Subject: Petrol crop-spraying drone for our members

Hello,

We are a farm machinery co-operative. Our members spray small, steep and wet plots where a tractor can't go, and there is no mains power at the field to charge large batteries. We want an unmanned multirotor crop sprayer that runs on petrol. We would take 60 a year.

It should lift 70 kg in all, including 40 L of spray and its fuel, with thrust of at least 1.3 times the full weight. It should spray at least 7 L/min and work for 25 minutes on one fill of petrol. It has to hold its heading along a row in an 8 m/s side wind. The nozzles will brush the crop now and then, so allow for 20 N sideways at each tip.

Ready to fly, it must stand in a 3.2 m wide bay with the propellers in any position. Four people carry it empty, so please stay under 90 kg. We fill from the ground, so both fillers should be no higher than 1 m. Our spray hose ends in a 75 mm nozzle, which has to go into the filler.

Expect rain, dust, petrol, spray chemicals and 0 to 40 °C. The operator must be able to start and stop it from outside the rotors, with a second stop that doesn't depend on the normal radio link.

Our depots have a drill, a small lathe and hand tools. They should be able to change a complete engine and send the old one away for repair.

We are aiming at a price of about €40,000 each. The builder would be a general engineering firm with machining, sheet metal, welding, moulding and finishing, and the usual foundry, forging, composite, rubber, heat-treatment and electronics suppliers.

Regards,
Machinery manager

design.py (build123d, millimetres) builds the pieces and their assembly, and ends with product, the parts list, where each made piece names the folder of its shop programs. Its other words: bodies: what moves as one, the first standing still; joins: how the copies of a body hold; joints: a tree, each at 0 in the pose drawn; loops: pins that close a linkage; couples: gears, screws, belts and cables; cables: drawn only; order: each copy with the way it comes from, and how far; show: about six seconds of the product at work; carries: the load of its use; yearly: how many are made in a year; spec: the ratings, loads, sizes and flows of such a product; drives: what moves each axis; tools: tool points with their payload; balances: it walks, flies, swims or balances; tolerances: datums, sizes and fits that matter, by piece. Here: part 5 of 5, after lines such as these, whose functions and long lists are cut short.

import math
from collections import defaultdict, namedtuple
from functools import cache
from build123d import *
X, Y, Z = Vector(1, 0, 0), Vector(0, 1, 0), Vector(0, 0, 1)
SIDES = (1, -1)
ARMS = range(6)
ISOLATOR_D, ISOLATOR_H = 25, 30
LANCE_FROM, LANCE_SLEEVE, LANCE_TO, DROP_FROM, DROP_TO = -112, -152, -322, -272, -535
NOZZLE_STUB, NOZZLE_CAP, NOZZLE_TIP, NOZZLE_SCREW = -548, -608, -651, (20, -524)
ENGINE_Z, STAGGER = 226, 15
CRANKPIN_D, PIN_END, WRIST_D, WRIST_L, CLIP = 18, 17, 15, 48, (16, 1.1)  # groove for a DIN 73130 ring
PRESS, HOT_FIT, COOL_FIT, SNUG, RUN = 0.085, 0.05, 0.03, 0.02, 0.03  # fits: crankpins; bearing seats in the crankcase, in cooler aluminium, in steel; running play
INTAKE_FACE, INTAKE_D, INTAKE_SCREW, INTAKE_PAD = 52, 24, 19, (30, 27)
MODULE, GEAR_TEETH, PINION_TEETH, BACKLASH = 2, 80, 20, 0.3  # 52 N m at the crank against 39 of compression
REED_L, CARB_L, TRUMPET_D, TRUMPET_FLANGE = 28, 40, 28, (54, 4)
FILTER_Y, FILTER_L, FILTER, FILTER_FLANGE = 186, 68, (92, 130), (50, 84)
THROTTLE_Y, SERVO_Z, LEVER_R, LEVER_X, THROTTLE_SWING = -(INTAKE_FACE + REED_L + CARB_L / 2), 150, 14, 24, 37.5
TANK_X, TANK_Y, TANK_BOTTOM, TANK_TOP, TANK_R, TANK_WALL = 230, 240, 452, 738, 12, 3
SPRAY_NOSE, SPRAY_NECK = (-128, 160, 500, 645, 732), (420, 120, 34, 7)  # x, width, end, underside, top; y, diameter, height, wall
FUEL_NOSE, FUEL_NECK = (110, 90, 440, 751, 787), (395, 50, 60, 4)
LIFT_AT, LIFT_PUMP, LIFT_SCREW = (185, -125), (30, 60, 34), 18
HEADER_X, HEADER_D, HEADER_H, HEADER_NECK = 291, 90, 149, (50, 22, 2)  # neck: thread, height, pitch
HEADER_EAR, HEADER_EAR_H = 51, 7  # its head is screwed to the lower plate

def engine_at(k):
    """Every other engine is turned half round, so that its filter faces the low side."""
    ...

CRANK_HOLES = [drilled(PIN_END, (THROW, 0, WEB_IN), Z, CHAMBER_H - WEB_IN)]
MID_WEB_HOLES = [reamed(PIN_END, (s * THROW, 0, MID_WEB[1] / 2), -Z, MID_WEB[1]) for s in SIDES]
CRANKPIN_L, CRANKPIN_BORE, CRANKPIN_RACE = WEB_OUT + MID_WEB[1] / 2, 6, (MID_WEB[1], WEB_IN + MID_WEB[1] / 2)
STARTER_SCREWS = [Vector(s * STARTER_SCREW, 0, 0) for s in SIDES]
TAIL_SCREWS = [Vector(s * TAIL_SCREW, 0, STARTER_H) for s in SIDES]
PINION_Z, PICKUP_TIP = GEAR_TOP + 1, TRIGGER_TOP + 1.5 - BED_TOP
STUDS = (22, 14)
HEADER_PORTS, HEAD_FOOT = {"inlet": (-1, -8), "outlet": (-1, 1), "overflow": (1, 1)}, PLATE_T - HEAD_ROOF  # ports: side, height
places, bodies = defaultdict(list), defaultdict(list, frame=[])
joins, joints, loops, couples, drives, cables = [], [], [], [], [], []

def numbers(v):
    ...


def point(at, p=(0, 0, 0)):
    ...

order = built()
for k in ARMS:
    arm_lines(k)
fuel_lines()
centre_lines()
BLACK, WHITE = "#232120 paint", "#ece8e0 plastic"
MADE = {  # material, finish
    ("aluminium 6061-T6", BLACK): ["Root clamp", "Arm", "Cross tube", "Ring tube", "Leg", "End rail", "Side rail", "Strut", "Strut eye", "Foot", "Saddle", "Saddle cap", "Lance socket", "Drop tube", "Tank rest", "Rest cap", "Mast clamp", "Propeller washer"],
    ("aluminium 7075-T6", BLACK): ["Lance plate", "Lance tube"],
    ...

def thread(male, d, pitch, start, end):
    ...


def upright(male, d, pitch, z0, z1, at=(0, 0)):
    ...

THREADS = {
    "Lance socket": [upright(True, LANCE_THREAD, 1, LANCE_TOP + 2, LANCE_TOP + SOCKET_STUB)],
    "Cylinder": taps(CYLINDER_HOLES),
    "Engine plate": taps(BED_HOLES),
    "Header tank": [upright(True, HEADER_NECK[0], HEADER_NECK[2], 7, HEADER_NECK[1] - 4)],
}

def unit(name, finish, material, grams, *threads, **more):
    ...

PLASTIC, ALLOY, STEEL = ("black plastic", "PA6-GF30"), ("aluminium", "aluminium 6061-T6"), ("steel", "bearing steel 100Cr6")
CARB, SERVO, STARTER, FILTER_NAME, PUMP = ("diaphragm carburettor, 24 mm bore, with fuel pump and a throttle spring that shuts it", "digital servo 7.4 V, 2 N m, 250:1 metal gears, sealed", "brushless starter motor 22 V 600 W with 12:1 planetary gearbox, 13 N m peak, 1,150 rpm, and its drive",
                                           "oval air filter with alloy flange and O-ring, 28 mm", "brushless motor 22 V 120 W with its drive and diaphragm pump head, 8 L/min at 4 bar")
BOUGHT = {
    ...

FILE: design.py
    "Air filter": unit(FILTER_NAME, "#262420 plastic", "PP", 95),
    "Filter flange": unit(FILTER_NAME, *ALLOY, 35, thread(False, 4, 0.7, (0, TRUMPET_D / 2 + 4, -7), (0, TRUMPET_D / 2, -7))),
    "Starter": unit(STARTER, *ALLOY, 510, *(upright(False, 4, 0.7, 0, 8, (at.X, at.Y)) for at in STARTER_SCREWS), *(thread(False, 4, 0.7, at, at - Z * 8) for at in TAIL_SCREWS)),
    "Starter shaft": unit(STARTER, *STEEL, 30),
    "Speed pickup": unit("Hall sensor M8 x 1, 5 to 12 V", *PLASTIC, 8, upright(True, 8, 1, 8, PICKUP_TIP)),
    "Ignition box": unit("capacitor discharge ignition module 7.4 V 0.6 A", "#232120 plastic", "PA6-GF30", 110),
    "Line clip": unit("bonded stand-off clip for a 5 to 7 mm line", "black plastic", "PA6", 1),
    "Isolator": unit("fail-safe silicone isolator 25 x 30, studs M6", "black rubber", "silicone", 30, upright(True, 6, 1, 0, -STUDS[0]), upright(True, 6, 1, ISOLATOR_H, ISOLATOR_H + STUDS[1])),  # fluorosilicone, like the lead grommets
    "Buffer": unit("rubber buffer 16 x 8, stud M5", "black rubber", "rubber NR", 6, upright(True, 5, 0.8, 0, -16)),
    "Grommet": unit("grommet for a 22 mm hole", "black rubber", "rubber NBR", 2),
    "Lead grommet": unit("split grommet for a 12 mm hole", "black rubber", "silicone", 1),
    "Coax grommet": unit("grommet for an 8 mm hole", "black rubber", "rubber NBR", 0.4),
    "Slot edging": unit("edge protector for 2 mm sheet, 290 long", "black rubber", "rubber EPDM", 4),
    "Front cable entry": unit("split membrane grommet 120 x 44, seven ways, IP54", "black rubber", "rubber NBR", 28),
    "Rear cable entry": unit("split membrane grommet 120 x 44, eleven ways, IP54", "black rubber", "rubber NBR", 28),
    "Deck seal": unit("self-adhesive closed-cell NBR strip 12 x 4, 2,100 long", "black rubber", "foam", 10),
    "Lid seal": unit("self-adhesive closed-cell NBR strip 12 x 6, 950 long", "black rubber", "foam", 7),
    "Seam tape": unit("self-adhesive sealing tape 20 x 0.8, 120 long", "black rubber", "rubber NBR", 2),
    "Edge trim": unit("self-adhesive edge protector for 1 mm sheet, 60 long", "black rubber", "rubber NBR", 2),
    "Arm ring": unit("ribbed edge ring for 90 mm tube", "black rubber", "rubber NBR", 10),
    "Nozzle body": unit("nylon clamp-on nozzle body for 18 mm tube, with anti-drip diaphragm valve", "#3a3636 plastic", "PA6", 45),
    "Nozzle cap": unit("quick cap with flat fan tip 110-03, 1.35 L/min at 4 bar", "#0f4a22 plastic", "acetal (POM)", 8),
    "Shoe": unit("rubber tube cap 32 mm", "black rubber", "rubber EPDM", 14),
    "Whip antenna": unit("whip antenna 900 MHz with bulkhead elbow", *PLASTIC, 28, thread(True, 6, 0.75, (0, 0, 0), (-8, 0, 0))),
    "Satellite antenna": unit("helical GNSS antenna on a 14 mm mast", *PLASTIC, 55),
    "Spray neck": unit("spin-weld filler neck S120 x 6, 102 mm throat", WHITE, "HDPE", 90, upright(True, SPRAY_NECK[1], 6, 6, SPRAY_NECK[2])),
    "Strainer": unit("filler strainer basket 100 mm, 1 mm mesh", "black plastic", "PP", 35),
    "Fuel neck": unit("spin-weld filler neck S50 x 4", WHITE, "HDPE", 40, upright(True, FUEL_NECK[1], 4, FUEL_NECK[2] - 24, FUEL_NECK[2])),
    "Spray cap": unit("tank cap S120 x 6 with gasket and one-way air inlet valve", "black plastic", "PP", 95, upright(False, SPRAY_NECK[1], 6, 0, -22)),
    "Fuel cap": unit("unvented fuel cap S50 x 4 with NBR gasket", "black plastic", "HDPE", 22, upright(False, FUEL_NECK[1], 4, 0, -18)),
    "Header cap": unit("header tank head M50 x 2 with inlet, outlet, overflow and two M4 inserts", "#232120 plastic", "acetal (POM)", 60, upright(False, HEADER_NECK[0], HEADER_NECK[2], -5, -17),
                       *(upright(False, 4, 0.7, HEAD_FOOT, HEAD_FOOT + HEADER_EAR_H, (0, s * HEADER_EAR)) for s in SIDES)),
    "Header pickup": unit("dip hose 3 mm with felt filter", "black rubber", "rubber NBR", 10),
    "Header seal": unit("flat seal ring 35 x 49.5 x 2", "black rubber", "rubber NBR", 2.5),
    "Sump fitting": unit("spin-weld tank outlet 20 mm with strainer", "light grey plastic", "HDPE", 18),
    "Sump elbow": unit("push-in elbow 16 mm to 12 mm hose", "black plastic", "acetal (POM)", 16),
    "Drain plug": unit("spin-weld boss 16 mm with its drain plug", "light grey plastic", "HDPE", 10),
    "Fuel pickup": unit("tank bung 16 mm with screened suction pipe, for 3 mm hose", "black rubber", "rubber NBR", 15),
    "Fuel return": unit("tank bung 16 mm with two 0.2 bar relief valves, for 3 mm hose", "black rubber", "rubber NBR", 15),
    "Fuel sender": unit("tank bung 16 mm with capacitive fuel level sensor 5 V, 95 long", "black rubber", "rubber NBR", 30),
    "Lift pump": unit("self-priming solenoid petrol pump 24 V 6 W, 0.6 L/min, may run dry, with check valve and outlet tee", *PLASTIC, 70, *(upright(False, 4, 0.7, 0, 7, (0, s * LIFT_SCREW)) for s in SIDES)),
    "Fuel vent": unit("tank bung 16 mm with float and roll-over vent valve", "black rubber", "rubber NBR", 10),
    "Pump": unit(PUMP, *PLASTIC, 430),
    "Pump rotor": unit(PUMP, *STEEL, 110),
    "Spray manifold": unit("six-way spray manifold with flow meter, 12 mm to 8 mm", "black plastic", "acetal (POM)", 90, upright(False, 5, 0.8, 0, 12)),
    "Fuel block": unit("three-way fuel manifold, 3 mm hose", *ALLOY, 35, upright(False, 5, 0.8, 0, 12)),
    "Flight controller": unit("32-bit flight controller 22 V 3 W, with two supply inlets, isolated inertial unit, barometer and compass", *PLASTIC, 90),
    "Radio": unit("command and telemetry radio 22 V 4 W", *PLASTIC, 70),
    "Satellite receiver": unit("two-antenna RTK receiver 22 V 2 W", *PLASTIC, 60),
    "Kill receiver": unit("radio stop receiver 22 V 1 W with a latching contact, on its own link", *PLASTIC, 30),
    "Regulator": unit("sealed twin step-down regulator 22.2 V to 7.4 V, 5 A and 2 A, 6-pin inlet and six keyed outlets", *PLASTIC, 30),
    "Fuse block": unit("two-battery fused distribution block 60 A, each inlet with ideal diode and fail-on isolator: six 40 A, two 20 A and one 10 A way", *PLASTIC, 140),
    "Battery": unit("hard-case lithium-ion battery 22.2 V 5 Ah with protection and thermistor", "#30507a plastic", "ABS", 735),
    "Stop button": unit("latching stop button 16 mm, 3 A, shut when pressed", "red plastic", "PC", 20, upright(True, 16, 1, 0, -12)),
    "Main switch": unit("sealed latching two-pole push switch 16 mm, 3 A", "black plastic", "PC", 14, upright(True, 16, 1, 0, -12)),
    "Board post": {"bought": "STANDOFF M3x10"},
}
ROTORS, SERVOS, STARTERS = ([f"{name} {k + 1}" for k in ARMS] for name in ("rotor", "servo", "starter"))

product = {
    "name": "Six-rotor petrol crop sprayer, 40 L",
    "yearly": 60,
    "pieces": {**{name: {"folder": name.lower().replace(" ", "_"), "material": material, "finish": finish, **({"threads": THREADS[name]} if name in THREADS else {})} for (material, finish), names in MADE.items() for name in names}, **BOUGHT},
    "bodies": dict(bodies),
    "joins": joins,
    "joints": joints,
    "loops": loops,
    "couples": couples,
    "drives": drives,
    "tools": [{"on": "Spray tank-1", "at": [0, 0, (TANK_BOTTOM + TANK_TOP) / 2], "payload_kg": 70}],
    "balances": True,  # it flies: each rotor gives 370 N within its engine's rated torque, and the controller's speed limit holds it to 430 N
    # 22.2 V, 60 A: two batteries, either of which carries it all, -> fuse block, whose isolators the main switch holds off -> six starters (40 A each, one at a time), spray pump (10 A)
    # and both inlets of the engine board (20 A each). 222 Wh against 185 W outlast a tank of petrol; they are charged on the ground.
    # Engine board, 22.2 V, 5 A, and 12 A with all six servos stalled: a 3 A fuse for each arm, for the spray plug and for each lift pump (0.3 A); 2 A for each of the controller's two feeds (0.4 A with radio and receiver)
    # and for the kill receiver. Each of these nine channels has its own transistor for a switched rail, which is on unless something pulls it off: the controller for that channel alone,
    # or for all of them the kill receiver (the emergency stop, worked from outside the rotors) or the stop button (the lock-out on the ground). Starters and pumps are enabled by the switched rails.
    # Each arm's six-core harness carries ground, fused rail (1.3 A peak), switched rail (0.7 A), throttle pulse, speed pulse and start pulse, from its plug on the board to the regulator at the tip.
    # 7.4 V, 5 A, from the fused rail: servo (3.5 A stalled) and Hall pickup. 7.4 V, 2 A, from the switched rail: two ignition boxes (0.6 A each) -> screened leads -> plugs, and the primer (0.5 A), which a long start pulse opens.
    # The board's spray plug feeds the pump's speed input and the flow meter; the fuel level sensor goes straight to the controller.
    # Petrol: two pickups -> two lift pumps, whose outlets are joined -> two header tanks, which overflow with their air back to the tank at 0.2 bar -> two blocks -> six carburettors (0.7 L/min at full power).
    # Spray: sump -> pump -> manifold -> six nozzles. Each hose end has a clip, and the lines are tied at each clamp and saddle
    "cables": cables,
    "order": order,
    "show": [{"move": {**{name: -30 for name in SERVOS}, **{name: 180 for name in ROTORS}, **{name: -180 * GEAR_TEETH / PINION_TEETH for name in STARTERS}}, "seconds": 1.5},
             {"move": {**{name: 30 for name in SERVOS}, **{name: 720 for name in ROTORS}}, "seconds": 1.5, "steady": True},
             {"move": {"pump": 720, **{name: 1440 for name in ROTORS}}, "seconds": 2, "steady": True}],
    "tolerances": {  # the crank's pressed joints carry its torque by friction
        "Crankpin": {"features": [{"at": [(PIN_END + PRESS) / 2, 0, z], "size": "h5"} for z in (CRANKPIN_RACE[0] / 2, (CRANKPIN_RACE[1] + CRANKPIN_L) / 2)]},
        **{piece: {"features": [{"at": numbers(hole.at + hole.along * hole.depth / 2), "size": "H6"} for hole in holes]} for piece, holes in (("Upper crank", CRANK_HOLES), ("Lower crank", CRANK_HOLES), ("Centre web", MID_WEB_HOLES))},
    },
    "carries": [{"on": ["Spray tank-1"], "newtons": 540}, {"on": ["Fuel tank-1"], "newtons": 150}],
    "spec": {
        "grams": 70000,
        "volts": 22.2,
        "loads": [{"on": "Hub-1", "newtons": 430, "way": [0, 0, 1]}, {"in": "Header tank-1", "bar": 0.2}, *({"in": tank, "bar": 0.05} for tank in ("Spray tank-1", "Fuel tank-1"))],  # peak thrust; both main tanks breathe through valves
        "flows": [{"of": "water", "bar": 4, "in": point(engine_at(0), (0, 0, DROP_TO - 3)), "out": point(engine_at(0), (0, 0, NOZZLE_TIP + 2)), "bore": 1.1},
                  {"of": "air", "open": {"servo 1": THROTTLE_SWING}, "in": point(engine_at(0), (0, 4 - FILTER_Y, ENGINE_Z)), "out": point(engine_at(0), (0, 6 - INTAKE_FACE, ENGINE_Z)), "bore": 5}],
    },
}
